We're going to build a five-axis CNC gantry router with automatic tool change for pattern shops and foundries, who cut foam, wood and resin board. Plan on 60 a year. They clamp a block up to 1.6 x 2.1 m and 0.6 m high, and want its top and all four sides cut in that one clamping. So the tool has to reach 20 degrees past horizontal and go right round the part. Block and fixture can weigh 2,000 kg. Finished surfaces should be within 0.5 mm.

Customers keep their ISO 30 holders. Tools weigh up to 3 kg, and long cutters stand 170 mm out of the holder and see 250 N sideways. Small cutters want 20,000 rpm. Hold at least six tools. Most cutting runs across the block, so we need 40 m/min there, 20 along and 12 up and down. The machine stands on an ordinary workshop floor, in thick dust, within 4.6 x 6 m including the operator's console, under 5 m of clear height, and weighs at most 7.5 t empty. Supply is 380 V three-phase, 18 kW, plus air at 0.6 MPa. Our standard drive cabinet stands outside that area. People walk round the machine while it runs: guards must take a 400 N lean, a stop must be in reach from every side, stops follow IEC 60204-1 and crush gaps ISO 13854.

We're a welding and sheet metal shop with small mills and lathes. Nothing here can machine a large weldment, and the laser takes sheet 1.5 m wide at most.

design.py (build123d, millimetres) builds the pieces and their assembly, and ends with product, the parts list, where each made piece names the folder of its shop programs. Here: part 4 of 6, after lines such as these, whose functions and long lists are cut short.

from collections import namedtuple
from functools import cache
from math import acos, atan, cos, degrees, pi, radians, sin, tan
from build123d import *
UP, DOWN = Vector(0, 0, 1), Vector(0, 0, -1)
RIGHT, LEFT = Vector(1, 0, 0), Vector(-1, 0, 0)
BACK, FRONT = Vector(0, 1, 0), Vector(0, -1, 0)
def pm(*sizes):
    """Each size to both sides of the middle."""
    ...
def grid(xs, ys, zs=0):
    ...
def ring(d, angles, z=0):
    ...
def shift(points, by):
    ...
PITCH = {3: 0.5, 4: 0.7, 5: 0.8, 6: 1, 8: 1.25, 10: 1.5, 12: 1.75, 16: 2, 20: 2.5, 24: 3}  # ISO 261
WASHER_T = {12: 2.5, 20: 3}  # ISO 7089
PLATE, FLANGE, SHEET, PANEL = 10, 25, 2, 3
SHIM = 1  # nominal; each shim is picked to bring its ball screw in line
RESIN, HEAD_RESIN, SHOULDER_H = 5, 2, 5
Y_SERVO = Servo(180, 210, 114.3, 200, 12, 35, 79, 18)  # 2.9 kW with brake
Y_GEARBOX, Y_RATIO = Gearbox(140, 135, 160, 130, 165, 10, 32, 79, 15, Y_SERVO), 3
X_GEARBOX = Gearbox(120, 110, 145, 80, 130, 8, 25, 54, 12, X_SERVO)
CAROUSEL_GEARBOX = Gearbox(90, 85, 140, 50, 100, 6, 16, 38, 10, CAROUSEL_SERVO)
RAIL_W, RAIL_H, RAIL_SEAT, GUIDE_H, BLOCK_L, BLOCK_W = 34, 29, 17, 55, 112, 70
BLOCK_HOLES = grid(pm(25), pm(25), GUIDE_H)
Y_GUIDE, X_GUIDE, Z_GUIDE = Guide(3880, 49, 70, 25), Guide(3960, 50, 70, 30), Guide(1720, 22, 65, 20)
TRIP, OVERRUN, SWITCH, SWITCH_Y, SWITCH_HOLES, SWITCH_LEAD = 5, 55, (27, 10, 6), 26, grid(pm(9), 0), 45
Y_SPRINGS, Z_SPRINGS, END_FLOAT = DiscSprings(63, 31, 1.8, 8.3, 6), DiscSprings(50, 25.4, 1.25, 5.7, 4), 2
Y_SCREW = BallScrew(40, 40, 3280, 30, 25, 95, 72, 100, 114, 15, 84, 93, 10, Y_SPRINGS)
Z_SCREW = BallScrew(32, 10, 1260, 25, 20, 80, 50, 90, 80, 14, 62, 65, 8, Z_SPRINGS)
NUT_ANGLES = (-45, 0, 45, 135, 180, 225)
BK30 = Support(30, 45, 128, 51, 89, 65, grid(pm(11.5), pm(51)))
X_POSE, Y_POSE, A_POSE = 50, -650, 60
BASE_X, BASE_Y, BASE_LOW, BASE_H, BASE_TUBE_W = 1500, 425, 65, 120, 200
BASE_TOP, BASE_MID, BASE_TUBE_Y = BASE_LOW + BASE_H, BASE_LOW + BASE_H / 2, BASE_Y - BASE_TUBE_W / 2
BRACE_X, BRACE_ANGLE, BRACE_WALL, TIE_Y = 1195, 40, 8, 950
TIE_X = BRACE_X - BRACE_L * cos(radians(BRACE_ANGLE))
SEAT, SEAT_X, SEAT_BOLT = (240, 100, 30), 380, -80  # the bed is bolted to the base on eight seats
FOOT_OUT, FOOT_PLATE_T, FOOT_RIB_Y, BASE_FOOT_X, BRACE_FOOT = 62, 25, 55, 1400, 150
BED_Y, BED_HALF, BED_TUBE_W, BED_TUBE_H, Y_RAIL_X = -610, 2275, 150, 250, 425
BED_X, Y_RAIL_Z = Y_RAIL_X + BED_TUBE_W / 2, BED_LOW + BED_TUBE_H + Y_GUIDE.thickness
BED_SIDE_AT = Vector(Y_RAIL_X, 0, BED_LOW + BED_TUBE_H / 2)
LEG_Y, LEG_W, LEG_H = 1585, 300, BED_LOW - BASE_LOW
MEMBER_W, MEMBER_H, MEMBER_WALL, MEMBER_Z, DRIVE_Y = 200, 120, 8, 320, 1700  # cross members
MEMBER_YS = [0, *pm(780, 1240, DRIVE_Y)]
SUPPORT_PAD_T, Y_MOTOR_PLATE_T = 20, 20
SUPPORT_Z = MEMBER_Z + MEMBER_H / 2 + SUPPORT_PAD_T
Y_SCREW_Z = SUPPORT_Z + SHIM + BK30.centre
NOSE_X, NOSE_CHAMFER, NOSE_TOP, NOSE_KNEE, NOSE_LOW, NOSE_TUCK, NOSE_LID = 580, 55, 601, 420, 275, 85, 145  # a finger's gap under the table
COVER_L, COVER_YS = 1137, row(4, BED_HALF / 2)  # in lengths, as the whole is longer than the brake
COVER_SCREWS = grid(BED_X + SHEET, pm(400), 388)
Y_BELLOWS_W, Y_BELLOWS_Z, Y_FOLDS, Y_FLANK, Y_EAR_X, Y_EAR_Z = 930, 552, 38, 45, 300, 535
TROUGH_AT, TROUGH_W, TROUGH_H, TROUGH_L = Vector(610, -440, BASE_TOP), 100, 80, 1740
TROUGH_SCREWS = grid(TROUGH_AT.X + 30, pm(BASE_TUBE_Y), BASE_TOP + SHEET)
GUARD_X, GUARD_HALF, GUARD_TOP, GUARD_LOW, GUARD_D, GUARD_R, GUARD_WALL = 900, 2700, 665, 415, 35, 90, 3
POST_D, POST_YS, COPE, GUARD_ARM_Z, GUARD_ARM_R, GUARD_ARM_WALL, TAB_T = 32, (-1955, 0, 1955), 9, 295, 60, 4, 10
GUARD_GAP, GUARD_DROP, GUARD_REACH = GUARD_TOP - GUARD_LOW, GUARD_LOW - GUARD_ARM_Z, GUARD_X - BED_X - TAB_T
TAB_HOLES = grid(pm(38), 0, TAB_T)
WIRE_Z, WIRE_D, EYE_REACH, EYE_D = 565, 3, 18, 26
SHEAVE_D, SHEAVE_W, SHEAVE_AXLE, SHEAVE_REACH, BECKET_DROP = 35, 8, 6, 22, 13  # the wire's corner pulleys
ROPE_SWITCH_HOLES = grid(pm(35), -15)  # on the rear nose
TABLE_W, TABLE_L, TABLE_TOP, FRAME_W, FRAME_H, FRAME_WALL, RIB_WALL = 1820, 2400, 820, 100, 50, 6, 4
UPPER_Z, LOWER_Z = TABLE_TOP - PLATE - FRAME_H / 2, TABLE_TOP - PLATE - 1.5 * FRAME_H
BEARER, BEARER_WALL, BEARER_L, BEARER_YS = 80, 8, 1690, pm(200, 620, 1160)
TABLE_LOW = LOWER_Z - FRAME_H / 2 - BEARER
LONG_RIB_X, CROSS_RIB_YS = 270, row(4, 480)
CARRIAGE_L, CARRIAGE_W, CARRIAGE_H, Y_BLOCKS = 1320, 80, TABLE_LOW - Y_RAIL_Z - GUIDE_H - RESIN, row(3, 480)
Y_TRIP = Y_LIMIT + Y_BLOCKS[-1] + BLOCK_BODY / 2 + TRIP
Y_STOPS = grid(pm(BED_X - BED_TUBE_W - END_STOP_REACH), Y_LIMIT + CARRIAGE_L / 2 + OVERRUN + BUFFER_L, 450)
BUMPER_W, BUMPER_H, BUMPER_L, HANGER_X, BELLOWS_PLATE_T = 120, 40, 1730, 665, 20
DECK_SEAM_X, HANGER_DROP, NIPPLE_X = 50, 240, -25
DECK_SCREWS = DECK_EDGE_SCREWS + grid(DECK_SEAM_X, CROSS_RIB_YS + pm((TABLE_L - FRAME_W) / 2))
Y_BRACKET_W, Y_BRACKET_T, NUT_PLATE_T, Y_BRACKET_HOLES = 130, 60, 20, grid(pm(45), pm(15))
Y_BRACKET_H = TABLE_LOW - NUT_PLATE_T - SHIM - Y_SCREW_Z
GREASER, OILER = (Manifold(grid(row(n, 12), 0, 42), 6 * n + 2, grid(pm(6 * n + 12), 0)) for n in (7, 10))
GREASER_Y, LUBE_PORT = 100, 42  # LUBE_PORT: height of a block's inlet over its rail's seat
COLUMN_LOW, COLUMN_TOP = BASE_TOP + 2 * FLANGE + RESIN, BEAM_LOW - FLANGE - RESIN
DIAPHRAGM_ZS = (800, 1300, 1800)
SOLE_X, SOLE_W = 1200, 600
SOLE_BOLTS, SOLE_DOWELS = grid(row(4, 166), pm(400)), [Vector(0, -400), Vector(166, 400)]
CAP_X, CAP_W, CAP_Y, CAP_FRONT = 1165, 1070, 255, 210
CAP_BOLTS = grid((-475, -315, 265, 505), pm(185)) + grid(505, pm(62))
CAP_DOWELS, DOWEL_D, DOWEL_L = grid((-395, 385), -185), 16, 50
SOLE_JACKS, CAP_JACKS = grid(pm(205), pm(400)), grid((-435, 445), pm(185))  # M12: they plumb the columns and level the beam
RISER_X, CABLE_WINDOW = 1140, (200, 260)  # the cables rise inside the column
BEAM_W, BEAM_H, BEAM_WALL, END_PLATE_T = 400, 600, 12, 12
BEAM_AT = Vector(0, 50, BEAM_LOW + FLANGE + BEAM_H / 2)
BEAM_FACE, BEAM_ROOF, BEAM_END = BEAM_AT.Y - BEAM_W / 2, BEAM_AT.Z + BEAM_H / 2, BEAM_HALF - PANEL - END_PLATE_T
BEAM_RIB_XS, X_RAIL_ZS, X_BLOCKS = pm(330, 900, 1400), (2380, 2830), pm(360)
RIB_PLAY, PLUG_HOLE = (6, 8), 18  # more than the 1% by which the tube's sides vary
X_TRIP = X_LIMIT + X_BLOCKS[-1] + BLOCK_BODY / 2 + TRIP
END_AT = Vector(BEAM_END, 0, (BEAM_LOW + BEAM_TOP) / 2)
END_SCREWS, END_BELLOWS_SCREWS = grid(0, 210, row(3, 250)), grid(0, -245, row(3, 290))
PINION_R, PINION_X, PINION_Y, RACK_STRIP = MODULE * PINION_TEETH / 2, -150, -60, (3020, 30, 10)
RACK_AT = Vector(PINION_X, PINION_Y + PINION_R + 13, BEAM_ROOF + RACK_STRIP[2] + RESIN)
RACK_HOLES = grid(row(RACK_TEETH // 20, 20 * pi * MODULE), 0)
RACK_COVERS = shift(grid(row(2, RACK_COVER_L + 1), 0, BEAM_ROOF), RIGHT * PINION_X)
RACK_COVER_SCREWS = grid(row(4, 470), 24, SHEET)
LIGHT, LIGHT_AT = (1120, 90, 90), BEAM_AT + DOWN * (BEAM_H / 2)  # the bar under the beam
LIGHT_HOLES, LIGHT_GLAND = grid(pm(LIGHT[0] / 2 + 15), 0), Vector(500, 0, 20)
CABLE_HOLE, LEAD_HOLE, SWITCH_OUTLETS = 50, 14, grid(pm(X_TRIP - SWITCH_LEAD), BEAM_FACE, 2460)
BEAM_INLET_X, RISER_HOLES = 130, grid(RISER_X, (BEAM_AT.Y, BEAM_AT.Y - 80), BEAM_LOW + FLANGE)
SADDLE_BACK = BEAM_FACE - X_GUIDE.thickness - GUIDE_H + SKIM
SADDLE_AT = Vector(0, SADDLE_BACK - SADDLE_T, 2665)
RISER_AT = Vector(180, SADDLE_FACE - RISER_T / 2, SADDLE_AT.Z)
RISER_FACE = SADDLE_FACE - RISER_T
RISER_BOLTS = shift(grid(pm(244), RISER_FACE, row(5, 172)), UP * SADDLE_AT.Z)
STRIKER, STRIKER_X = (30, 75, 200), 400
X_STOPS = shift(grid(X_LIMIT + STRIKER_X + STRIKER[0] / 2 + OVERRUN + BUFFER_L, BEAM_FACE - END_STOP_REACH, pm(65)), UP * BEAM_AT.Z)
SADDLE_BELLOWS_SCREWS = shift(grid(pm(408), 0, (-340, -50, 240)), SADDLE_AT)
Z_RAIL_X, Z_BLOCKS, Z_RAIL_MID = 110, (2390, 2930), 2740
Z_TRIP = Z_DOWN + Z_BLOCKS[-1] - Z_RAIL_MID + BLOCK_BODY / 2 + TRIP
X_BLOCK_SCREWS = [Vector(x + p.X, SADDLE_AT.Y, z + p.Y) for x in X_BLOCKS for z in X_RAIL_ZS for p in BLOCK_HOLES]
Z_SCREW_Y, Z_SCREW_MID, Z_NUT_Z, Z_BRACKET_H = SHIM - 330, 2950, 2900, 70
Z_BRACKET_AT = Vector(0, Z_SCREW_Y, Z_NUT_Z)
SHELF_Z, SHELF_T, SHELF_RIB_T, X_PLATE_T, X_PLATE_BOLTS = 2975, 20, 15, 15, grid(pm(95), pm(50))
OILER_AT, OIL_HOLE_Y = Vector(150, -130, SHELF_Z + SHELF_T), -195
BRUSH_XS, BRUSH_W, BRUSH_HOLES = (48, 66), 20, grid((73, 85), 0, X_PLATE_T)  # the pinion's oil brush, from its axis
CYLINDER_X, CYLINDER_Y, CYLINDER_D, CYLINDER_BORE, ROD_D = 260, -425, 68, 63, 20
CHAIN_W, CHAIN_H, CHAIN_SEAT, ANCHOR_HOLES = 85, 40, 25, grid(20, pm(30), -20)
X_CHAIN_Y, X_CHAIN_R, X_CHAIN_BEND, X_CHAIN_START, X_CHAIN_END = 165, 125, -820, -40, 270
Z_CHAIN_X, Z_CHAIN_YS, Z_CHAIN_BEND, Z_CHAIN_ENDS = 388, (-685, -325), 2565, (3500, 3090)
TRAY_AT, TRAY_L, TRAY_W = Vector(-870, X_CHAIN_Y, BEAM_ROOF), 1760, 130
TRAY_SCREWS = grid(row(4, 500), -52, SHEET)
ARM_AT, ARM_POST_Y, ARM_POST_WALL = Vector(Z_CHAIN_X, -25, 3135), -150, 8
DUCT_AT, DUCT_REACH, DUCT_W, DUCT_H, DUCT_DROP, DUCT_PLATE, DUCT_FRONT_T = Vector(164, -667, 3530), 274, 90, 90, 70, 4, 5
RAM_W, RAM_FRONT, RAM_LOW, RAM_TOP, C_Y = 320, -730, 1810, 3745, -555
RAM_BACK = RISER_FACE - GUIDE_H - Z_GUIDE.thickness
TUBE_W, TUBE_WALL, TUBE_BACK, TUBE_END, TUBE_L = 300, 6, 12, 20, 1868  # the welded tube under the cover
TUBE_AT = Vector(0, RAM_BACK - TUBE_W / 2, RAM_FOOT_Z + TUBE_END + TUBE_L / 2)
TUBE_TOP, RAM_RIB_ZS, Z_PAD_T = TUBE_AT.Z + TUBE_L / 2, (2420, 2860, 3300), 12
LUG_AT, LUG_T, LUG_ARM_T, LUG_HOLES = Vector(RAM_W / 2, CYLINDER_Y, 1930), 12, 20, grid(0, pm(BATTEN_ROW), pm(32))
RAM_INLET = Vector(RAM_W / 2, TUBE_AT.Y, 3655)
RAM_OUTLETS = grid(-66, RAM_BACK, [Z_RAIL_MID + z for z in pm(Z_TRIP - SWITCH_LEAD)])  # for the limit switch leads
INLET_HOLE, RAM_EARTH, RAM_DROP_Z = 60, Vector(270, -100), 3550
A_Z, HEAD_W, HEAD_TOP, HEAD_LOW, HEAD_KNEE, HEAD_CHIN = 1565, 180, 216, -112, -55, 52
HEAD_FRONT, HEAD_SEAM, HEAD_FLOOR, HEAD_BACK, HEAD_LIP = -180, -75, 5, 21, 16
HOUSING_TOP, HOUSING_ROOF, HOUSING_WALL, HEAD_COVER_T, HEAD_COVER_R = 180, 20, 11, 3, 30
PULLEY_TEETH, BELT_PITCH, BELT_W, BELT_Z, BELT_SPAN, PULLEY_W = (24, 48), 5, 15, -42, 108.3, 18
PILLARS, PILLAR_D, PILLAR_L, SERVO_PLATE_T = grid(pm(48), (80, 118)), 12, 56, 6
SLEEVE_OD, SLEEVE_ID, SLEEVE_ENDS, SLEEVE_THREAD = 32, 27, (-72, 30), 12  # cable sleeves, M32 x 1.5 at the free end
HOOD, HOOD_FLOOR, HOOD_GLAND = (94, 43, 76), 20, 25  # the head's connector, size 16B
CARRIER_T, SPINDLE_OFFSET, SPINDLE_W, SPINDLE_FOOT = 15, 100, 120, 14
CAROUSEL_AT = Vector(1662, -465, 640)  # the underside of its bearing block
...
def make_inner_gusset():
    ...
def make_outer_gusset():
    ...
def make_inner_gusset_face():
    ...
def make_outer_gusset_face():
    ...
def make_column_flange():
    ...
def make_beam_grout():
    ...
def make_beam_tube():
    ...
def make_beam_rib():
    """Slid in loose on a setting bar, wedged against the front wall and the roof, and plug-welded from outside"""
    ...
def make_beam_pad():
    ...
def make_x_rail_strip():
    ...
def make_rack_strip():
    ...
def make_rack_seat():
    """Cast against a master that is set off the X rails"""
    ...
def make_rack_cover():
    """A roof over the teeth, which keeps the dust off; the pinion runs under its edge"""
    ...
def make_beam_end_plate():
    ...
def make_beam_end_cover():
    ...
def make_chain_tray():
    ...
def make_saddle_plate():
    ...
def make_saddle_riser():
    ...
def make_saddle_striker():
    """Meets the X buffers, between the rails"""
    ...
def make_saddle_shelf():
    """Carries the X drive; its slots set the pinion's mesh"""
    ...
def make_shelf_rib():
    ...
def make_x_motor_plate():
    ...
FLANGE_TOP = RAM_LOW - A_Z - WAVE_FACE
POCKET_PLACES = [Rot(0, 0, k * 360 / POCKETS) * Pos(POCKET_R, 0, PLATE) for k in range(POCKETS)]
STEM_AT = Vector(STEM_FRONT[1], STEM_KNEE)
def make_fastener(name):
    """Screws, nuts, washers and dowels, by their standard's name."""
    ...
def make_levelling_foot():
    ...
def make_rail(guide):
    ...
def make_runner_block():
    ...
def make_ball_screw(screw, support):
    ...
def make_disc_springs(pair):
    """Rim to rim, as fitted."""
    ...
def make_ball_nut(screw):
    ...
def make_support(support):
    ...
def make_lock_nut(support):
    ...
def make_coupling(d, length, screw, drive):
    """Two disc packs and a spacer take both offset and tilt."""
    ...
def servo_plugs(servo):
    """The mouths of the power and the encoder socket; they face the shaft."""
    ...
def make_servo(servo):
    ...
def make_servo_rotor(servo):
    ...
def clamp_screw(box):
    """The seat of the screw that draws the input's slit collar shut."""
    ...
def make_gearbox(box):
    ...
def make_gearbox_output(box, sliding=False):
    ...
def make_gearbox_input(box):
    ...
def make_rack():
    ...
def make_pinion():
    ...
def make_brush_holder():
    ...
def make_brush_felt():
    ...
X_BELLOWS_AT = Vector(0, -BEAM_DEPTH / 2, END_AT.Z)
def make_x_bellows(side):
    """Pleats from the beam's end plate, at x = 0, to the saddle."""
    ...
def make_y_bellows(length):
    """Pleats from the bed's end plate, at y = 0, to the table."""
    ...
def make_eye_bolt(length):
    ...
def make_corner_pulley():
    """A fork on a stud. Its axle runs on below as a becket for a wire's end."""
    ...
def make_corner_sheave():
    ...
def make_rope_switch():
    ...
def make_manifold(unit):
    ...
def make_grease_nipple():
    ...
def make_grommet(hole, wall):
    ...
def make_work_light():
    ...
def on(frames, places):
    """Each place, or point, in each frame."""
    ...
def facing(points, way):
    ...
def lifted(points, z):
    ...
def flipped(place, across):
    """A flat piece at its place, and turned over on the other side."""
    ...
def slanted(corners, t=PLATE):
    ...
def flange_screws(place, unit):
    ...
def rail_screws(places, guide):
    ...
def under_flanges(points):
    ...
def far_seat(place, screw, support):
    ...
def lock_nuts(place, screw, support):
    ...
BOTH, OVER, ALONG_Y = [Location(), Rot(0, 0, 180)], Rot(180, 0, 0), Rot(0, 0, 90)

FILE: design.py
BED = Pos(0, BED_Y, 0)
BED_BOTH = on(BED, BOTH)
TABLE = BED * Pos(0, Y_POSE, 0)
TABLE_BOTH = on(TABLE, BOTH)
SADDLE = Pos(RAM_X)
HEAD = SADDLE * Pos(0, C_Y, A_Z)
SPINDLE = HEAD * Rot(0, A_POSE, 0) * Pos(0, SPINDLE_OFFSET, 0)
CAROUSEL = Pos(CAROUSEL_AT)
CONSOLE = Pos(CONSOLE_X, 0, 0)
CASE = CONSOLE * Pos(CASE_AT) * Rot(-CASE_TILT, 0, 0)

LEG = BED * Pos(0, -LEG_Y, BASE_LOW)
BRACE = Pos(TIE_X, -TIE_Y - BASE_H / 2, BASE_MID) * Rot(0, 0, BRACE_ANGLE) * Pos(0, BASE_H / 2, 0)
BRACE_FOOT_AT = (BRACE * Pos(BRACE_FOOT, -BASE_H / 2, -BASE_H / 2)).position
FEET = (on(BOTH, [Pos(x, -BASE_Y, BASE_LOW) * Rot(0, 0, -90) for x in pm(BASE_FOOT_X)]
           + [Pos(s * BRACE_FOOT_AT.X, BRACE_FOOT_AT.Y, BASE_LOW) * Rot(0, 0, s * BRACE_ANGLE - 90) for s in (-1, 1)])
        + on(on(LEG, BOTH), Pos(BED_X, 0, 0)))
SEATS = on(BOTH, grid(SEAT_X, pm(BASE_TUBE_Y, TIE_Y), BASE_TOP))
NOSES = on(BED_BOTH, Pos(0, -BED_HALF - PLATE - NOSE_DEPTH, NOSE_KNEE))
GUARD_LOOPS = on(on(BED_BOTH, Pos(GUARD_X, 0, GUARD_LOW)), BOTH)
GUARD_POSTS = on(BED_BOTH, grid(GUARD_X, POST_YS, GUARD_LOW))
GUARD_TABS = on(GUARD_POSTS, frame((BED_X - GUARD_X, 0, -GUARD_DROP), BACK, RIGHT))
EYES = on(GUARD_POSTS, frame((POST_D / 2, 0, WIRE_Z - GUARD_LOW), BACK, RIGHT))
CORNER_PULLEYS = on(GUARD_LOOPS, frame((0, GUARD_D / 2 - GUARD_HALF, WIRE_Z - GUARD_LOW), RIGHT, BACK))
SHEAVES = on(CORNER_PULLEYS, frame((0, 0, SHEAVE_REACH), RIGHT, FRONT))
ROPE_SWITCH = NOSES[1] * frame((0, 0, WIRE_Z - NOSE_KNEE), RIGHT, FRONT)
BEARERS = on(TABLE, grid(0, BEARER_YS, TABLE_LOW + BEARER / 2))
LEDGES = on(TABLE_BOTH, Pos(0, (TABLE_L + BUMPER_W) / 2, LOWER_Z))
Y_BELLOWS = on(BED_BOTH, Pos(0, -BED_HALF, Y_BELLOWS_Z))
Y_BELLOWS_LS = [BED_HALF - CARRIAGE_L / 2 + side * Y_POSE for side in (1, -1)]

Y_RAILS = [BED * frame((x, 0, Y_RAIL_Z), BACK, UP) for x in pm(Y_RAIL_X)]
X_RAILS = [frame((0, BEAM_FACE - X_GUIDE.thickness, z), RIGHT, FRONT) for z in X_RAIL_ZS]
Z_RAILS = [SADDLE * frame((x, RAM_BACK + Z_GUIDE.thickness, Z_RAIL_MID), UP, BACK) for x in pm(Z_RAIL_X)]
Y_BLOCK_PLACES = on(Y_RAILS, grid([Y_POSE + y for y in Y_BLOCKS], 0))
SWITCHES = [p for rail, trip in ((Y_RAILS[1], Y_TRIP), (X_RAILS[0], X_TRIP), (Z_RAILS[0], Z_TRIP)) for p in on(rail, grid(pm(trip), SWITCH_Y))]
END_STOPS = (on(BED_BOTH, [frame(p, LEFT * p.X, FRONT) for p in Y_STOPS])
             + [frame((side * p.X, p.Y, p.Z), FRONT, LEFT * side) for side in (-1, 1) for p in X_STOPS])
Y_AXIS = BED * frame((0, 0, Y_SCREW_Z), LEFT, BACK)
Y_NUT = Y_AXIS * Pos(0, 0, Y_POSE + Y_BRACKET_T / 2)
Y_DRIVE = Y_AXIS * Pos(0, 0, DRIVE_Y + MEMBER_W / 2 + Y_MOTOR_PLATE_T) * OVER
Y_MOTOR = Y_DRIVE * Pos(0, 0, -Y_GEARBOX.length)
Y_SUPPORTS = on(BED_BOTH, frame((0, Y_SCREW.span / 2, SUPPORT_Z + SHIM), BACK, UP))
Z_AXIS = SADDLE * frame((0, Z_SCREW_Y, Z_SCREW_MID), FRONT, UP)

Z_NUT = SADDLE * Pos(Z_BRACKET_AT)
Z_MOTOR = Z_AXIS * Pos(0, 0, TUBE_TOP + TUBE_END - Z_SCREW_MID) * OVER
Z_SUPPORTS = [SADDLE * frame((0, RAM_BACK + Z_PAD_T + SHIM, Z_SCREW_MID + z), UP, BACK) for z in pm(Z_SCREW.span / 2)]
X_DRIVE = SADDLE * Pos(PINION_X, PINION_Y, SHELF_Z)
X_MOTOR = X_DRIVE * OVER * Pos(0, 0, -X_GEARBOX.length)
PINION = X_DRIVE * Rot(0, 0, degrees(X_POSE / PINION_R))
COLUMN_CAPS = flipped(Pos(CAP_X, 0, COLUMN_TOP + FLANGE / 2), RIGHT)
SOLES = on(BOTH, Pos(SOLE_X, 0, COLUMN_LOW - FLANGE))
BEAM_ENDS = flipped(Pos(END_AT), RIGHT)
CYLINDERS = on(SADDLE, grid(pm(CYLINDER_X), CYLINDER_Y))
LUGS = on(SADDLE, flipped(Pos(LUG_AT), RIGHT))
ARM, DUCT, TUBE = (SADDLE * Pos(p) for p in (ARM_AT, DUCT_AT, TUBE_AT))
C_DRIVE = HEAD * frame((0, 0, RAM_LOW - A_Z), LEFT, DOWN)
A_DRIVE = HEAD * frame((0, HEAD_FLOOR, 0), LEFT, BACK)
HEAD_DRIVES = [C_DRIVE, A_DRIVE]
HEAD_SOCKET = HEAD * Pos(0, 0, RAM_LOW - A_Z - SLEEVE_ENDS[0] - SLEEVE_THREAD)
HEAD_PLUG = HEAD_SOCKET * Pos(0, 0, HOOD[2])
CARRIERS, GENERATORS, ROTORS = ["ram", "swivel"], ["C generator", "A generator"], ["C rotor", "A rotor"]
HEAD_MOTORS = on(HEAD_DRIVES, Pos(0, BELT_SPAN, -PILLAR_L - SERVO_PLATE_T))
SMALL_PULLEYS, LARGE_PULLEYS = (on(HEAD_DRIVES, Pos(0, y, BELT_Z)) for y in (BELT_SPAN, 0))
SWIVEL_FLANGE = HEAD * Pos(0, 0, FLANGE_TOP)
SPINDLE_CARRIER = SPINDLE * frame((0, -SPINDLE_W / 2 - CARRIER_T, 0), RIGHT, FRONT)
MAST = CAROUSEL * Pos(0, 0, CAROUSEL_BLOCK_H)
CAROUSEL_SHAFT = CAROUSEL * Pos(0, 0, SHAFT_GAP) * Rot(0, 0, STATION)
HUB = MAST * Pos(0, 0, MAST_L) * Rot(0, 0, STATION)
CAROUSEL_MOTOR = CAROUSEL * Pos(0, 0, -CAROUSEL_GEARBOX.length)
FORKS = on(HUB * Pos(0, 0, HUB_H), POCKET_PLACES)
LID = Pos(CAROUSEL_AT.X, CAROUSEL_AT.Y, UPPER_HOOP_Z + HOOP_D / 2)
VALVES, REGULATOR, PUMP = frame(VALVE_AT, RIGHT, FRONT), on_flank(*REGULATOR_YZ), on_flank(*PUMP_YZ)
SOCKETS = on(BOX, grid(SOCKET_XS, WINDOW_Y, BOX_D))
BOARD_PLACE = BOX * Pos(0, BOARD_Y, BOARD_LIFT)
STEM = CONSOLE * Pos(0, STEM_AT.X, STEM_AT.Y)
WHEELS = [CONSOLE * frame((s * (STAND_W / 2 - PANEL), WHEEL_Y, WHEEL_D / 2), BACK, LEFT * s) for s in (-1, 1)]
GLAND = CONSOLE * frame((0, STAND_HEEL[0], GLAND_Z), RIGHT, BACK)
HANGER = TABLE * Pos(HANGER_X, BEARER_YS[3], TABLE_LOW)
NIPPLE = HANGER * Pos(NIPPLE_X, 0, -HANGER_DROP)
GREASER_PLACE, OILER_PLACE = TABLE * Pos(0, GREASER_Y, TABLE_LOW), SADDLE * Pos(OILER_AT)
EARTH_STUDS = [BOX * Pos(BOX_EARTH), SADDLE * Pos(SADDLE_EARTH), Z_MOTOR * Pos(RAM_EARTH) * OVER]
HANDLES = on(CASE, flipped(Pos(HANDLE_AT), RIGHT))

COPIES, BODIES, FASTENERS = {}, {"frame": []}, {}


def copies(name, body, part, places):
    """Copies of a piece, noted under the body that carries them; a list of bodies shares them out evenly."""
    places, bodies = on(Location(), places), body if isinstance(body, list) else [body]
    for k, place in enumerate(places):
        COPIES.setdefault(name, []).append(place * part)
        BODIES.setdefault(bodies[k * len(bodies) // len(places)], []).append(f"{name}-{len(COPIES[name])}")
    return COPIES[name][-len(places):]


def fasteners(name, body, standard, places):
    FASTENERS[name] = {"bought": standard}
    return copies(name, body, make_fastener(standard), places)


# ================================================================ words for the product
def named(*pieces):
    """The copies of these pieces; a name with a number is that copy alone."""
    return [copy for piece in pieces for copy in
            ([f"{piece}-{k + 1}" for k in range(len(COPIES[piece]))] if piece in COPIES else [piece])]


def some(piece, *numbers):
    return [f"{piece}-{n}" for n in numbers]


def share(piece, k, of=2):
    every = named(piece)
    return every[k * len(every) // of:(k + 1) * len(every) // of]


def solid(copy):
    piece, _, number = copy.rpartition("-")
    return COPIES[piece][int(number) - 1]


def numbers(vector):
    return [round(v, 4) + 0.0 for v in vector]


@cache
def extent(copy):
    box = solid(copy).bounding_box(optimal=False)
    return list(zip(box.min, box.max))


def meet(a, b, gap=0.8):
    near = all(p[0] < q[1] + gap and q[0] < p[1] + gap for p, q in zip(extent(a), extent(b)))
    return near and solid(a).distance_to(solid(b)) < gap


def joined(how, piece, *others):
    """A join between each copy of the piece and each copy of the others that it meets."""
    pairs = {tuple(sorted((a, b))): [a, b, how] for a in named(piece) for b in named(*others) if a != b and meet(a, b)}
    return list(pairs.values())


def put(*pieces, way=UP, travel=100, **more):
    return [{"put": named(*pieces), "from": numbers(way), "travel": travel, **more}]


def fit(*pieces, way=UP, travel=None):
    """Steps for copies that come along a way of their own, as screws do along their axes."""
    ways = {}
    for copy in named(*pieces):
        place = solid(copy).location
        ways.setdefault(tuple(numbers((place * Pos(way)).position - place.position)), []).append(copy)
    return [{"put": lot, "from": list(w), "travel": travel or round(max(b - a for c in lot for a, b in extent(c))) + 2}
            for w, lot in ways.items()]


def singly(order, then=None):
    """One step a copy; `then` gives each a second move, from its place."""
    return [{**step, "put": [copy]} if then is None else
            {"put": [copy], "path": [numbers(Vector(step["from"]) * step["travel"]), numbers(then(solid(copy).location.position))]}
            for step in order for copy in step["put"]]


def poured(*pieces):
    return [{"put": named(*pieces), "in_place": "poured"}]


def group(name, order):
    return [{"group": name, "steps": order}]


def thread(points, way, d, length, male=False, pitch=None):
    return [{"male": male, "d": d, "pitch": pitch or PITCH[d], "from": numbers(Vector(p)), "to": numbers(Vector(p) + way * length)}
            for p in points]


def made(material, finish, *pieces):
    return {p: {"folder": p.lower().replace(" ", "_"), "material": material, "finish": finish} for p in pieces}


def bought(name, grams, finish="steel", material="steel", threads=None):
    return {"bought": name, "grams": grams, "finish": finish, "material": material, **({"threads": threads} if threads else {})}


def joint(name, kind, base, moves, place, span=None):
    plane = Plane(place)
    return {"name": name, "type": kind, "on": base, "moves": moves, "at": numbers(plane.origin), "axis": numbers(plane.z_dir),
            **({"range": span} if span else {})}


def lane(path, across, u, v):
    """One cable's way in a bundle that follows the path."""
    path = [Vector(p) for p in path]
    ways = [(b - a).normalized() for a, b in zip(path, path[1:])]
    aside = across * u + ways[0].cross(across) * v
    points = [path[0] + aside]
    for corner, a, b in zip(path[1:], ways, ways[1:]):
        mitre = (a + b).normalized()
        points.append(corner + aside - a * (aside.dot(mitre) / a.dot(mitre)))
        aside -= mitre * (2 * aside.dot(mitre))
    return points + [path[-1] + aside]


def via(body, points, place=Location(), radius=0):
    return [(body, p, radius) for p in spots(place, points)]


def cable(d, route, finish="black rubber"):
    """Straight runs between the route's corners, which are rounded to 3.5 diameters or to their own radius."""
    points = [p for _, p, _ in route]
    runs = [b - a for a, b in zip(points, points[1:])]
    turns = [tan(radians(a.get_angle(b)) / 2) for a, b in zip(runs, runs[1:])]
    wants = [0] + [max(3.5 * d, corner[2]) * turn for corner, turn in zip(route[1:], turns)] + [0]
    room = [min(1, run.length / (a + b + 1e-9)) for run, a, b in zip(runs, wants, wants[1:])]
    marks = [(route[0][0], points[0], runs[0])]
    for k in range(1, len(runs)):
        back = wants[k] * min(room[k - 1], room[k])
        marks += [(route[k][0], points[k] + run.normalized() * (side * back), run) for side, run in ((-1, runs[k - 1]), (1, runs[k]))]
    marks.append((route[-1][0], points[-1], runs[-1]))
    marks = [m for m, after in zip(marks, marks[1:]) if (after[1] - m[1]).length > 1] + marks[-1:]
    return {"d": d, "finish": finish, "through": [[body, numbers(p), numbers(run.normalized())] for body, p, run in marks]}


ARM_X, ARM_MID = X_POSE + ARM_AT.X, ARM_AT.Z + 70
X_RUNS = [anchor.position.Z for anchor in X_ANCHORS]
X_LOOP, Z_LOOP = X_CHAIN_BEND - X_CHAIN_R + 3, Z_CHAIN_BEND - (Z_CHAIN_YS[1] - Z_CHAIN_YS[0]) / 2 + 1
BEAM_WAY = ([(ARM_X, 60, ARM_MID)]
            + [(x, X_CHAIN_Y, z) for x, z in ((ARM_X, ARM_MID), (ARM_X, X_RUNS[1]), (X_POSE + X_CHAIN_END - CHAIN_H / 2, X_RUNS[1]),
                                              (X_LOOP, X_RUNS[0] + 2 * X_CHAIN_R + 8), (X_LOOP, X_RUNS[0]), (X_CHAIN_START + 40, X_RUNS[0]),
                                              (BEAM_INLET_X, X_RUNS[0] + 45), (BEAM_INLET_X, BEAM_AT.Z))]
            + grid(RISER_X, BEAM_AT.Y, (BEAM_AT.Z, 720)))
ARM_WAY = [(ARM_X, y, z) for y, z in ((-150, ARM_MID), (Z_CHAIN_YS[1], ARM_MID), (Z_CHAIN_YS[1], Z_LOOP), (Z_CHAIN_YS[0], Z_LOOP),
                                      (Z_CHAIN_YS[0], Z_CHAIN_ENDS[0]), (Z_CHAIN_YS[0], RAM_INLET.Z + 10))]
ARM_WAY += shift([(250, RAM_INLET.Y, RAM_INLET.Z), *grid(0, RAM_INLET.Y, (RAM_INLET.Z, RAM_DROP_Z))], RAM_X)


# Each line's place in the bundle
LANES = {"X power": (-9.5, -2.5), "Z power": (-12, 9.5), "spindle": (11.5, 8), "right cylinder": (15.5, -5.5), "left cylinder": (-1.5, -10.5),
         "C": (5.5, -3), "A": (-1, 10.5), "X encoder": (-18.5, 2.5), "Z encoder": (-18.5, -3.5), "release air": (-13.5, -11), "spindle sensors": (8.5, -11),
         "oil": (-8.5, -13), "seal air": (19, 2), "upper switch": (-1.5, -1.5), "lower switch": (-5.5, 4.5), "earth": (-1, 3)}
GLAND_LANES = {"spindle": (5, 0), "A": (-7.5, 0), "spindle sensors": (-2.5, 8.5), "release air": (-2.5, -8.5), "seal air": (3.5, 9.5)}
C_LANES = {"spindle": (5.5, -4.5), "A": (-6, -4.5), "spindle sensors": (0.5, 6), "release air": (-7, 4.5), "seal air": (7.5, 4.5)}
C_JOG = 10  # forward, in the swivel flange
# Each spindle line's free loop under the head's cover: its plane, and its corners round the A axis, the last in the A sleeve
LOOPS = {"spindle": (-128, [(72, 99), (72, -66), (-67, -66), (-67, 73), (0, 73), (0, 6)]),
         "release air": (-112, [(-72, 104), (-72, -66), (66, -66), (66, -9), (0, -9)]),
         "spindle sensors": (-100, [(-65, 93), (-65, -60), (56, -60), (56, -2), (8.5, -2)]),
         "seal air": (-90, [(63, 90), (63, -55), (-55, -55), (-55, 55), (-8.5, 55), (-8.5, -2)])}
POWER, SMALL_MOTORS, ENCODERS, CONTROL = range(4)  # the machine connectors


def to_saddle(line, whole=False):
    """Up the right column, along the beam and through the X chain."""
    way = lane(BEAM_WAY, UP, *LANES[line])[::-1]
    return (via("frame", way[:5]) + via("frame", way[5:6], radius=150) + via("saddle", way[6:7], radius=150)
            + via("saddle", way[7:] if whole else way[7:9]))


def to_ram(line, whole=True):
    """On through the arm and the Z chain, and down inside the ram."""
    way = lane(ARM_WAY, RIGHT, *LANES[line])
    return (to_saddle(line, True) + via("saddle", way[:2]) + via("saddle", way[2:3], radius=200) + via("ram", way[3:4], radius=200)
            + via("ram", way[4:] if whole else way[4:5]))


def to_head(line):
    """It hangs free from the ram's top to the head's plug: 1.5 m, which C twists by 142 degrees a metre at most."""
    return to_ram(line) + via("swivel", lifted(grid(*GLAND_LANES[line], (60, 0)), HOOD[2] + HOOD_GLAND), HEAD_PLUG)


def from_head(line, z):
    """From the head's socket down through the C sleeve."""
    x, y = C_LANES[line]
    return (via("swivel", [(x, y, HOOD_FLOOR)], HEAD_SOCKET)
            + via("swivel", [(x, y, FLANGE_TOP - 5), *grid(x, y - C_JOG, (HOUSING_TOP, z))], HEAD))


def to_spindle(line):
    """Round the A drive, in a loop of three quarters of a turn that opens and closes as A turns, and through the A sleeve."""
    y, corners = LOOPS[line]
    loop = [Vector(x, y, z) for x, z in corners]
    return (from_head(line, loop[0].Z) + via("swivel", [(loop[0].X, C_LANES[line][1] - C_JOG, loop[0].Z), loop[0]], HEAD)
            + via("swivel", loop[1:2], HEAD, radius=60) + via("swivel", loop[2:-1], HEAD)
            + via("tilt", [loop[-1], (loop[-1].X, SPINDLE_OFFSET - SPINDLE_W / 2 + 6, loop[-1].Z)], HEAD))


def from_socket(k, pin):
    x, y = SOCKET_XS[k] + 14 * (pin % 2) - 7, WINDOW_Y + 14 * (pin // 2) - 28
    return via("frame", grid(x, y, (BOX_D - 20, -260)), BOX)


def from_board(k):
    x, y, _ = BOARD_INPUTS[k] + BACK * BOARD_Y
    return via("frame", [(x, y, BOARD_LIFT + BOARD[2]), (x, y, 55), (x, 10, 55), (x, 10, -260)], BOX)


def outward(k):
    """From inside the right column through its grommet."""
    x, y, _ = [*ring(28, range(0, 360, 45)), Vector()][k]
    return via("frame", grid(x, y, (-200, 45)), on_flank(*GROMMET_YZ))


def to_bed(y):
    """Down the column, between the base tubes and up into the bed."""
    return via("frame", [(RISER_X, y, 300), (RISER_X, y, BASE_MID), (200, y, BASE_MID), (200, y, 392)])


def to_floor(y, d):
    return via("frame", [(1330, y, 330), (1330, y, d / 2 + 1)], radius=60)


def to_console(x):
    """From the gland up the stem."""
    return (via("frame", grid(x, 0, (30, -110)), GLAND)
            + via("frame", [(x, -2390, STEM_KNEE), (x, NECK_Y + 25, 730), *grid(x, NECK_Y, (790, 870))], CONSOLE))


def round_sheave(k, start, end):
    """The trip wire's wrap on a corner pulley, between two angles seen from above."""
    pitch, step = SHEAVE_D - WIRE_D, (end - start) / 4
    return via("frame", ring(pitch / cos(radians(step)), (start + step, end - step)), Pos(SHEAVES[k].position), pitch / 2)


def grease_lines():
    """From the table's distributor to the six Y blocks and the Y nut."""
    port, ends = Y_RAIL_Z + LUBE_PORT, []
    for side in (-1, 1):
        for y, x in zip(Y_BLOCKS, (360, 372, 366)):
            face, drop = -1 if y > 0 else 1, GREASER_Y + y / 40
            ends.append([*grid(side * x, drop, (692, port)), *grid((side * x, side * Y_RAIL_X), y + face * (BLOCK_L / 2 + 18), port),
                         (side * Y_RAIL_X, y + face * BLOCK_L / 2, port)])
    nut = (Y_BRACKET_T + Y_SCREW.rim) / 2
    ends.insert(3, [*grid(130, nut, (692, Y_SCREW_Z)), (Y_SCREW.flange / 2, nut, Y_SCREW_Z)])
    return [via("table", [outlet, outlet + UP * 20], GREASER_PLACE) + via("table", end, TABLE) for outlet, end in zip(GREASER.outlets, ends)]


def oil_lines():
    """From the saddle's manifold through the shelf to the X blocks and the pinion's brush, and over the plate to the Z blocks and the Z nut."""
    back, front, over = SADDLE_BACK + 16, RISER_FACE - GUIDE_H + LUBE_PORT, 3062

    def x_block(side, z, x):
        x += OILER_AT.X
        return [*grid(x, OIL_HOLE_Y, (over, 2955)), *grid(x, back, (2910, z)), (side * (X_BLOCKS[1] - BLOCK_L / 2), back, z)]

    def down(x, z):
        return [(x, SADDLE_BACK + 30, over), *grid(x, front, (over, z))]

    def z_block(side, z, x):
        return down(side * x, z + BLOCK_L / 2 + 25) + grid(side * Z_RAIL_X, front, (z + BLOCK_L / 2 + 25, z + BLOCK_L / 2))

    (x_low, x_high), (z_low, z_high), nut = X_RAIL_ZS, Z_BLOCKS, Z_NUT_Z + Z_SCREW.rim / 2
    brush = (grid(OILER_AT.X, OIL_HOLE_Y + 6, (over, 2935))
             + grid(PINION_X + sum(BRUSH_XS) / 2, (OIL_HOLE_Y + 6, PINION_Y - BRUSH_W / 2), 2935))
    ends = [z_block(-1, z_low, 172), z_block(-1, z_high, 166), down(63, nut) + [(Z_SCREW.flange / 2, front, nut)],
            x_block(-1, x_high, -7.5), x_block(-1, x_low, -2.5), brush, x_block(1, x_low, 2.5), x_block(1, x_high, 7.5),
            z_block(1, z_high, 166), z_block(1, z_low, 172)]
    return [via("saddle", [outlet, (outlet.X, 0, over - OILER_AT.Z)], OILER_PLACE) + via("saddle", end, SADDLE) for outlet, end in zip(OILER.outlets, ends)]


def into_servo(body, place, servo, plug, run):
    return via(body, [servo_plugs(servo)[plug] + UP * run, servo_plugs(servo)[plug]], place)


def into_switch(body, k, aside, depth):
    """Up beside the rail's strip, and flat along the seat to the switch's inner end."""
    inward, z = (1, -1)[k % 2], SWITCH[2] / 2
    return via(body, [*grid(inward * SWITCH_LEAD, aside - SWITCH_Y, (depth, z)), (inward * SWITCH[0] / 2, 0, z)], SWITCHES[k])


if __name__ == "__main__":
    assembly = Compound(children=[
        *copies("Base tube", "frame", make_base_tube(), grid(0, pm(BASE_TUBE_Y), BASE_MID)),  # Base tube
        *copies("Base brace", "frame", make_base_brace(), on(BOTH, flipped(BRACE, RIGHT))),  # Base brace
        *copies("Base tie", "frame", make_base_tie(), on(BOTH, Pos(0, -TIE_Y, BASE_MID))),  # Base tie
        *copies("Base cap", "frame", make_base_cap(), on(BOTH, Pos(BASE_X, 0, BASE_MID))),  # Base cap
        *copies("Column pad", "frame", make_column_pad(), on(SOLES, Pos(0, 0, -FLANGE - RESIN))),  # Column pad
        *copies("Bed seat", "frame", make_bed_seat(), SEATS),  # Bed seat
        *copies("Foot plate", "frame", make_foot_plate(), FEET),  # Foot plate
        *copies("Foot rib", "frame", make_foot_rib(), on(FEET, grid(0, pm(FOOT_RIB_Y)))),  # Foot rib
        *copies("Levelling foot", "frame", make_levelling_foot(), on(FEET, Pos(FOOT_OUT, 0, -BASE_LOW))),  # Levelling foot
        *fasteners("Foot lock nut", "frame", "ISO4032 M24", on(FEET, Pos(FOOT_OUT, 0, 0))),  # Foot lock nut
        *copies("Bed side", "frame", make_bed_side(), on(BED_BOTH, BED_SIDE_AT)),  # Bed side
        *copies("Bed cross member", "frame", make_bed_cross_member(), on(BED, grid(0, MEMBER_YS, MEMBER_Z))),  # Bed cross member
        *copies("Bed leg", "frame", make_bed_leg(), LEG * Pos(0, 0, LEG_H / 2)),  # Bed leg
        *copies("Leg cap", "frame", make_leg_cap(), FEET[8:]),  # Leg cap
        *copies("Bed lug", "frame", make_bed_lug(), on(SEATS, Pos(0, 0, SEAT[2]))),  # Bed lug
        *fasteners("Bed washer", "frame", "ISO7089 M20", on(SEATS, Pos(SEAT_BOLT, 0, 2 * SEAT[2]))),  # Bed washer
        *fasteners("Bed bolt", "frame", "ISO4017 M20x55", on(SEATS, Pos(SEAT_BOLT, 0, 2 * SEAT[2] + WASHER_T[20]))),  # Bed bolt
        *copies("Bed end plate", "frame", make_bed_end_plate(), on(BED_BOTH, Pos(0, -BED_HALF, NOSE_KNEE))),  # Bed end plate
        *copies("Front nose", "frame", make_front_nose(), NOSES[0]),  # Front nose
        *copies("Rear nose", "frame", make_rear_nose(), NOSES[1]),  # Rear nose
        *copies("Nose cheek", "frame", make_nose_cheek(), on(NOSES, flipped(slanted(NOSE_CHEEK, PANEL), RIGHT))),  # Nose cheek
        *copies("Nose top", "frame", make_nose_top(), on(NOSES, Pos(0, 0, NOSE_TOP - NOSE_KNEE))),  # Nose top
        *copies("Bed cover", "frame", make_bed_cover(), on(BED_BOTH, grid(BED_X, COVER_YS, BED_SIDE_AT.Z))),  # Bed cover
        *fasteners("Bed cover screw", "frame", "ISO7380 M6x12", on(on(BED_BOTH, grid(0, COVER_YS)), facing(COVER_SCREWS, RIGHT))),  # Bed cover screw
        *copies("Hose trough", "frame", make_hose_trough(), TROUGH_AT),  # Hose trough
        *fasteners("Trough screw", "frame", "ISO7380 M6x12", TROUGH_SCREWS),  # Trough screw
        *copies("Y rail strip", "frame", make_y_rail_strip(), Y_RAILS),  # Y rail strip
        *copies("Y rail seat", "frame", make_rail_seat(Y_GUIDE, Y_TRIP), Y_RAILS),  # Y rail seat
        *copies("Y rail", "frame", make_rail(Y_GUIDE), Y_RAILS),  # Y rail
        *fasteners("Y rail screw", "frame", "ISO4762 M8x35", rail_screws(Y_RAILS, Y_GUIDE)),  # Y rail screw
        *copies("Y block", "table", make_runner_block(), Y_BLOCK_PLACES),  # Y block
        *copies("Runner seat", "table", make_runner_seat(), Y_BLOCK_PLACES),  # Runner seat
        *copies("Y support pad", "frame", make_y_support_pad(), on(BED_BOTH, frame((0, DRIVE_Y, SUPPORT_Z), BACK, UP))),  # Y support pad
        *copies("Y motor plate", "frame", make_y_motor_plate(), Y_DRIVE * BOTH[1]),  # Y motor plate
        *copies("Y support shim", "frame", make_y_support_shim(), on(Y_SUPPORTS, DOWN * SHIM)),  # Y support shim
        *copies("Y bearing support", "frame", make_support(BK30), Y_SUPPORTS),  # Y bearing support
        *fasteners("Y support screw", "frame", "ISO4762 M10x80", on(Y_SUPPORTS, lifted(BK30.holes, BK30.seat))),  # Y support screw
        *copies("Y ball screw", "Y screw", make_ball_screw(Y_SCREW, BK30), Y_AXIS),  # Y ball screw
        *copies("Y lock nut", "Y screw", make_lock_nut(BK30), lock_nuts(Y_AXIS, Y_SCREW, BK30)),  # Y lock nut
        *copies("Y disc springs", "Y screw", make_disc_springs(Y_SPRINGS), far_seat(Y_AXIS, Y_SCREW, BK30)),  # Y disc springs
        *copies("Y coupling", "Y screw", make_coupling(80, 90, Y_SCREW, Y_GEARBOX), Y_DRIVE * Pos(0, 0, Y_GEARBOX.reach + 3) * OVER),  # Y coupling
        *copies("Y gearbox", "frame", make_gearbox(Y_GEARBOX), Y_DRIVE),  # Y gearbox
        *copies("Y gearbox output", "Y screw", make_gearbox_output(Y_GEARBOX), Y_DRIVE),  # Y gearbox output
        *copies("Y gearbox input", "Y rotor", make_gearbox_input(Y_GEARBOX), Y_DRIVE),  # Y gearbox input
        *fasteners("Input clamp screw", "Y rotor", "ISO4762 M5x16", on(Y_DRIVE, facing([clamp_screw(Y_GEARBOX)], BACK))),  # Input clamp screw
        *fasteners("Y gearbox screw", "frame", "ISO4762 M10x30", flange_screws(Y_DRIVE, Y_GEARBOX)),  # Y gearbox screw
        *copies("Y servo", "frame", make_servo(Y_SERVO), Y_MOTOR),  # Y servo
        *copies("Y servo rotor", "Y rotor", make_servo_rotor(Y_SERVO), Y_MOTOR),  # Y servo rotor
        *fasteners("Y servo screw", "frame", "ISO4762 M12x30", flange_screws(Y_MOTOR, Y_SERVO)),  # Y servo screw
        *copies("Y ball nut", "table", make_ball_nut(Y_SCREW), Y_NUT),  # Y ball nut
        *copies("Y nut bracket", "table", make_y_nut_bracket(), Y_NUT),  # Y nut bracket
        *fasteners("Y nut screw", "table", "ISO4762 M10x30", on(Y_NUT, ring(Y_SCREW.circle, NUT_ANGLES, Y_SCREW.rim))),  # Y nut screw
        *copies("Y nut shim", "table", make_y_nut_shim(), TABLE * Pos(0, 0, Y_SCREW_Z + Y_BRACKET_H)),  # Y nut shim
        *fasteners("Y bracket screw", "table", "ISO4762 M12x35", on(TABLE, lifted(Y_BRACKET_HOLES, TABLE_LOW))),  # Y bracket screw
        *copies("Front bellows", "frame", make_y_bellows(Y_BELLOWS_LS[0]), Y_BELLOWS[0]),  # Front bellows
        *copies("Rear bellows", "frame", make_y_bellows(Y_BELLOWS_LS[1]), Y_BELLOWS[1]),  # Rear bellows
        *fasteners("Y bellows screw", "frame", "ISO7380 M6x12", on(BED_BOTH, facing(grid(pm(Y_EAR_X), SHEET - BED_HALF, Y_EAR_Z), BACK))),  # Y bellows screw
        *fasteners("Y bellows screw", "table", "ISO7380 M6x12", on(TABLE_BOTH, facing(grid(pm(Y_EAR_X), CARRIAGE_L / 2 + SHEET, Y_EAR_Z), BACK))),  # Y bellows screw
        *copies("Table runner", "table", make_table_runner(), on(TABLE, grid(pm(Y_RAIL_X), 0, TABLE_LOW))),  # Table runner
        *fasteners("Y block screw", "table", "ISO4762 M8x65", on(on(TABLE, grid(pm(Y_RAIL_X), Y_BLOCKS, TABLE_LOW - GUIDE_H)), BLOCK_HOLES)),  # Y block screw
        *copies("Table bearer", "table", make_table_bearer(), BEARERS),  # Table bearer
        *copies("Bearer cap", "table", make_bearer_cap(), on(BEARERS, on(BOTH, Pos(BEARER_L / 2, 0, 0)))),  # Bearer cap
        *copies("Table drive plate", "table", make_table_drive_plate(), TABLE * Pos(0, 0, TABLE_LOW)),  # Table drive plate
        *copies("Bellows plate", "table", make_bellows_plate(), on(TABLE_BOTH, Pos(0, CARRIAGE_L / 2, TABLE_LOW))),  # Bellows plate
        *copies("Hose hanger", "table", make_hose_hanger(), HANGER),  # Hose hanger
        *copies("Grease nipple", "table", make_grease_nipple(), NIPPLE),  # Grease nipple
        *fasteners("Nipple nut", "table", "ISO7040 M8", NIPPLE * Pos(0, 0, PANEL)),  # Nipple nut
        *copies("Grease distributor", "table", make_manifold(GREASER), GREASER_PLACE),  # Grease distributor
        *copies("Table side", "table", make_table_side(), [p for z in (LOWER_Z, UPPER_Z) for p in on(TABLE_BOTH, Pos((TABLE_W - FRAME_W) / 2, 0, z) * ALONG_Y)]),  # Table side

        *copies("Table end", "table", make_table_end(), [p for z in (LOWER_Z, UPPER_Z) for p in on(TABLE_BOTH, Pos(0, (FRAME_W - TABLE_L) / 2, z))]),  # Table end
        *copies("Table long rib", "table", make_table_long_rib(), on(TABLE_BOTH, Pos(LONG_RIB_X, 0, LOWER_Z) * ALONG_Y)),  # Table long rib
        *copies("Table cross rib", "table", make_table_cross_rib(), on(TABLE, grid(0, CROSS_RIB_YS, UPPER_Z))),  # Table cross rib
        *copies("Table ledge", "table", make_table_ledge(), LEDGES),  # Table ledge
        *copies("Ledge cap", "table", make_ledge_cap(), on(LEDGES, on(BOTH, Pos(BUMPER_L / 2, 0, 0)))),  # Ledge cap
        *copies("Table deck", "table", make_table_deck(), on(TABLE_BOTH, Pos(0, 0, TABLE_TOP))),  # Table deck
        *fasteners("Deck screw", "table", "ISO10642 M6x16", on(TABLE_BOTH, lifted(DECK_SCREWS, TABLE_TOP))),  # Deck screw
        *copies("Guard loop", "frame", make_guard_loop(), GUARD_LOOPS),  # Guard loop
        *copies("Guard post", "frame", make_guard_post(), GUARD_POSTS),  # Guard post
        *copies("Guard arm", "frame", make_guard_arm(), GUARD_POSTS),  # Guard arm
        *copies("Guard tab", "frame", make_guard_tab(), GUARD_TABS),  # Guard tab
        *fasteners("Guard screw", "frame", "ISO4762 M8x20", on(GUARD_TABS, TAB_HOLES)),  # Guard screw
        *copies("Wire eye", "frame", make_eye_bolt(POST_D), EYES),  # Wire eye
        *copies("Corner pulley", "frame", make_corner_pulley(), CORNER_PULLEYS),  # Corner pulley
        *copies("Corner sheave", "frame", make_corner_sheave(), SHEAVES),  # Corner sheave
        *copies("Rope stop switch", "frame", make_rope_switch(), ROPE_SWITCH),  # Rope stop switch
        *fasteners("Rope switch nut", "frame", "CLINCH M5", on(ROPE_SWITCH, facing(lifted(ROPE_SWITCH_HOLES, -PANEL), DOWN))),  # Rope switch nut
        *fasteners("Rope switch screw", "frame", "ISO4762 M5x12", on(ROPE_SWITCH, lifted(ROPE_SWITCH_HOLES, 6))),  # Rope switch screw
        *copies("Column sole", "frame", make_column_sole(), SOLES),  # Column sole
        *copies("Column grout", "frame", make_column_grout(), on(SOLES, DOWN * RESIN)),  # Column grout
        *fasteners("Column jack screw", "frame", "ISO4026 M12x30", on(SOLES, lifted(SOLE_JACKS, FLANGE))),  # Column jack screw
        *fasteners("Column bolt", "frame", "ISO4017 M20x50", on(SOLES, lifted(SOLE_BOLTS, FLANGE))),  # Column bolt
        *fasteners("Column dowel", "frame", "ISO2338 16x50", on(SOLES, lifted(SOLE_DOWELS, FLANGE - DOWEL_L))),  # Column dowel
        *copies("Column face", "frame", make_column_face(), [slanted(COLUMN_FACE), *on(BOTH[1], flipped(slanted(COLUMN_FACE), BACK))]),  # Column face
        *copies("Column back", "frame", make_column_back(), flipped(slanted(COLUMN_FACE), BACK)[1]),  # Column back
        *copies("Column inner wall", "frame", make_column_inner_wall(), on(BOTH, slanted(COLUMN_INNER))),  # Column inner wall
        *copies("Right flank", "frame", make_right_flank(), slanted(COLUMN_FLANK)),  # Right flank
        *copies("Left flank", "frame", make_left_flank(), BOTH[1] * slanted(COLUMN_FLANK)),  # Left flank
        *copies("Lower diaphragm", "frame", make_lower_diaphragm(), on(BOTH, Pos(RISER_X, 0, DIAPHRAGM_ZS[0]))),  # Lower diaphragm
        *copies("Middle diaphragm", "frame", make_middle_diaphragm(), on(BOTH, Pos(RISER_X, 0, DIAPHRAGM_ZS[1]))),  # Middle diaphragm
        *copies("Upper diaphragm", "frame", make_upper_diaphragm(), on(BOTH, Pos(RISER_X, 0, DIAPHRAGM_ZS[2]))),  # Upper diaphragm
        *copies("Inner gusset", "frame", make_inner_gusset(), on(BOTH, flipped(slanted(INNER_GUSSET), BACK))),  # Inner gusset
        *copies("Outer gusset", "frame", make_outer_gusset(), on(BOTH, flipped(slanted(OUTER_GUSSET), BACK))),  # Outer gusset
        *copies("Inner gusset face", "frame", make_inner_gusset_face(), on(BOTH, slanted(INNER_STRAP))),  # Inner gusset face
        *copies("Outer gusset face", "frame", make_outer_gusset_face(), on(BOTH, slanted(OUTER_STRAP))),  # Outer gusset face
        *copies("Column flange", "frame", make_column_flange(), COLUMN_CAPS),  # Column flange
        *copies("Beam grout", "frame", make_beam_grout(), on(Pos(0, 0, (FLANGE + RESIN) / 2), COLUMN_CAPS)),  # Beam grout
        *fasteners("Beam jack screw", "frame", "ISO4026 M12x30", under_flanges(CAP_JACKS)),  # Beam jack screw
        *fasteners("Beam bolt", "frame", "ISO4017 M16x50", under_flanges(CAP_BOLTS)),  # Beam bolt
        *fasteners("Beam dowel", "frame", "ISO2338 16x50", on(under_flanges(CAP_DOWELS), DOWN * DOWEL_L)),  # Beam dowel
        *copies("Beam tube", "frame", make_beam_tube(), BEAM_AT),  # Beam tube
        *copies("Beam rib", "frame", make_beam_rib(), shift(grid(BEAM_RIB_XS, -RIB_PLAY[0] / 2, RIB_PLAY[1] / 2), BEAM_AT)),  # Beam rib
        *copies("Beam pad", "frame", make_beam_pad(), on(Pos(0, 0, FLANGE + RESIN), COLUMN_CAPS)),  # Beam pad
        *copies("Beam end plate", "frame", make_beam_end_plate(), BEAM_ENDS),  # Beam end plate
        *copies("Beam end cover", "frame", make_beam_end_cover(), on(BEAM_ENDS, Pos(END_PLATE_T, 0, 0))),  # Beam end cover
        *fasteners("End cover screw", "frame", "ISO7380 M6x12", on(BEAM_ENDS, facing(shift(END_SCREWS, RIGHT * (END_PLATE_T + PANEL)), RIGHT))),  # End cover screw
        *copies("Work light", "frame", make_work_light(), LIGHT_AT),  # Work light
        *fasteners("Light screw", "frame", "ISO7380 M6x12", facing(shift(LIGHT_HOLES, LIGHT_AT + DOWN * 4), DOWN)),  # Light screw
        *copies("Beam grommet", "frame", make_grommet(CABLE_HOLE, BEAM_WALL), [Pos(BEAM_INLET_X, X_CHAIN_Y, BEAM_ROOF), *facing(RISER_HOLES, DOWN)]),  # Beam grommet
        *copies("Lead grommet", ["frame", "ram"], make_grommet(LEAD_HOLE, BEAM_WALL), facing(SWITCH_OUTLETS, FRONT) + on(SADDLE, facing(RAM_OUTLETS, BACK))),  # Lead grommet
        *copies("X rail strip", "frame", make_x_rail_strip(), X_RAILS),  # X rail strip
        *copies("X rail seat", "frame", make_rail_seat(X_GUIDE, X_TRIP), X_RAILS),  # X rail seat
        *copies("X rail", "frame", make_rail(X_GUIDE), X_RAILS),  # X rail
        *fasteners("X rail screw", "frame", "ISO4762 M8x35", rail_screws(X_RAILS, X_GUIDE)),  # X rail screw
        *copies("X block", "saddle", make_runner_block(), on(X_RAILS, grid([X_POSE + x for x in X_BLOCKS], 0))),  # X block
        *copies("Rack strip", "frame", make_rack_strip(), RACK_AT + DOWN * RESIN),  # Rack strip
        *copies("Rack seat", "frame", make_rack_seat(), RACK_AT),  # Rack seat
        *copies("X rack", "frame", make_rack(), RACK_AT),  # X rack
        *fasteners("Rack screw", "frame", "ISO4762 M6x30", shift(RACK_HOLES, RACK_AT + UP * 18)),  # Rack screw
        *copies("Rack cover", "frame", make_rack_cover(), RACK_COVERS),  # Rack cover
        *fasteners("Rack cover screw", "frame", "ISO7380 M5x8", [at + p for at in RACK_COVERS for p in RACK_COVER_SCREWS]),  # Rack cover screw
        *copies("Left bellows", "frame", make_x_bellows(-1), X_BELLOWS_AT + LEFT * BEAM_END),  # Left bellows
        *copies("Right bellows", "frame", make_x_bellows(1), X_BELLOWS_AT + RIGHT * BEAM_END),  # Right bellows
        *fasteners("Bellows end screw", "frame", "ISO7380 M6x22", on(BEAM_ENDS, facing(shift(END_BELLOWS_SCREWS, RIGHT * (END_PLATE_T + PANEL)), RIGHT))),  # Bellows end screw
        *fasteners("X bellows screw", "saddle", "ISO7380 M6x12", on(SADDLE, facing(shift(SADDLE_BELLOWS_SCREWS, FRONT * SHEET), FRONT))),  # X bellows screw
        *copies("Chain tray", "frame", make_chain_tray(), TRAY_AT),  # Chain tray
        *fasteners("Tray screw", "frame", "ISO7380 M5x8", shift(TRAY_SCREWS, TRAY_AT)),  # Tray screw
        *copies("Saddle plate", "saddle", make_saddle_plate(), SADDLE * Pos(SADDLE_AT)),  # Saddle plate
        *fasteners("X block screw", "saddle", "ISO4762 M8x50", on(SADDLE, facing(X_BLOCK_SCREWS, FRONT))),  # X block screw
        *copies("Saddle striker", "saddle", make_saddle_striker(), on(SADDLE, grid(pm(STRIKER_X), SADDLE_BACK, BEAM_AT.Z))),  # Saddle striker
        *copies("Saddle shelf", "saddle", make_saddle_shelf(), X_DRIVE),  # Saddle shelf
        *copies("Shelf rib", "saddle", make_shelf_rib(), on(SADDLE, grid((0, 280), SADDLE_BACK, SHELF_Z + SHELF_T))),  # Shelf rib
        *copies("Saddle riser", "saddle", make_saddle_riser(), on(on(SADDLE * Pos(0, RISER_AT.Y, RISER_AT.Z), BOTH), Pos(RISER_AT.X, 0, 0))),  # Saddle riser
        *fasteners("Riser screw", "saddle", "ISO4762 M12x60", on(SADDLE, facing(RISER_BOLTS, FRONT))),  # Riser screw
        *copies("X motor plate", "saddle", make_x_motor_plate(), X_DRIVE * OVER),  # X motor plate
        *copies("Oil brush holder", "saddle", make_brush_holder(), X_DRIVE * OVER),  # Oil brush holder
        *copies("Oil brush felt", "saddle", make_brush_felt(), X_DRIVE * OVER),  # Oil brush felt
        *fasteners("Brush screw", "saddle", "ISO4762 M4x12", on(X_DRIVE * OVER, lifted(BRUSH_HOLES, 4))),  # Brush screw
        *fasteners("Mesh screw", "saddle", "ISO4762 M12x35", on(X_DRIVE, lifted(X_PLATE_BOLTS, SHELF_T + WASHER_T[12]))),  # Mesh screw
        *fasteners("Mesh washer", "saddle", "ISO7089 M12", on(X_DRIVE, lifted(X_PLATE_BOLTS, SHELF_T))),  # Mesh washer
        *copies("X gearbox", "saddle", make_gearbox(X_GEARBOX), X_DRIVE * OVER),  # X gearbox
        *copies("X gearbox output", "X pinion", make_gearbox_output(X_GEARBOX), PINION * OVER),  # X gearbox output
        *copies("X gearbox input", "X rotor", make_gearbox_input(X_GEARBOX), X_DRIVE * OVER),  # X gearbox input
        *fasteners("Input clamp screw", "X rotor", "ISO4762 M5x16", on(X_DRIVE * OVER, facing([clamp_screw(X_GEARBOX)], BACK))),  # Input clamp screw
        *fasteners("X gearbox screw", "saddle", "ISO4762 M8x25", flange_screws(X_DRIVE * OVER, X_GEARBOX)),  # X gearbox screw
        *copies("X pinion", "X pinion", make_pinion(), PINION * Pos(0, 0, -X_GEARBOX.reach)),  # X pinion
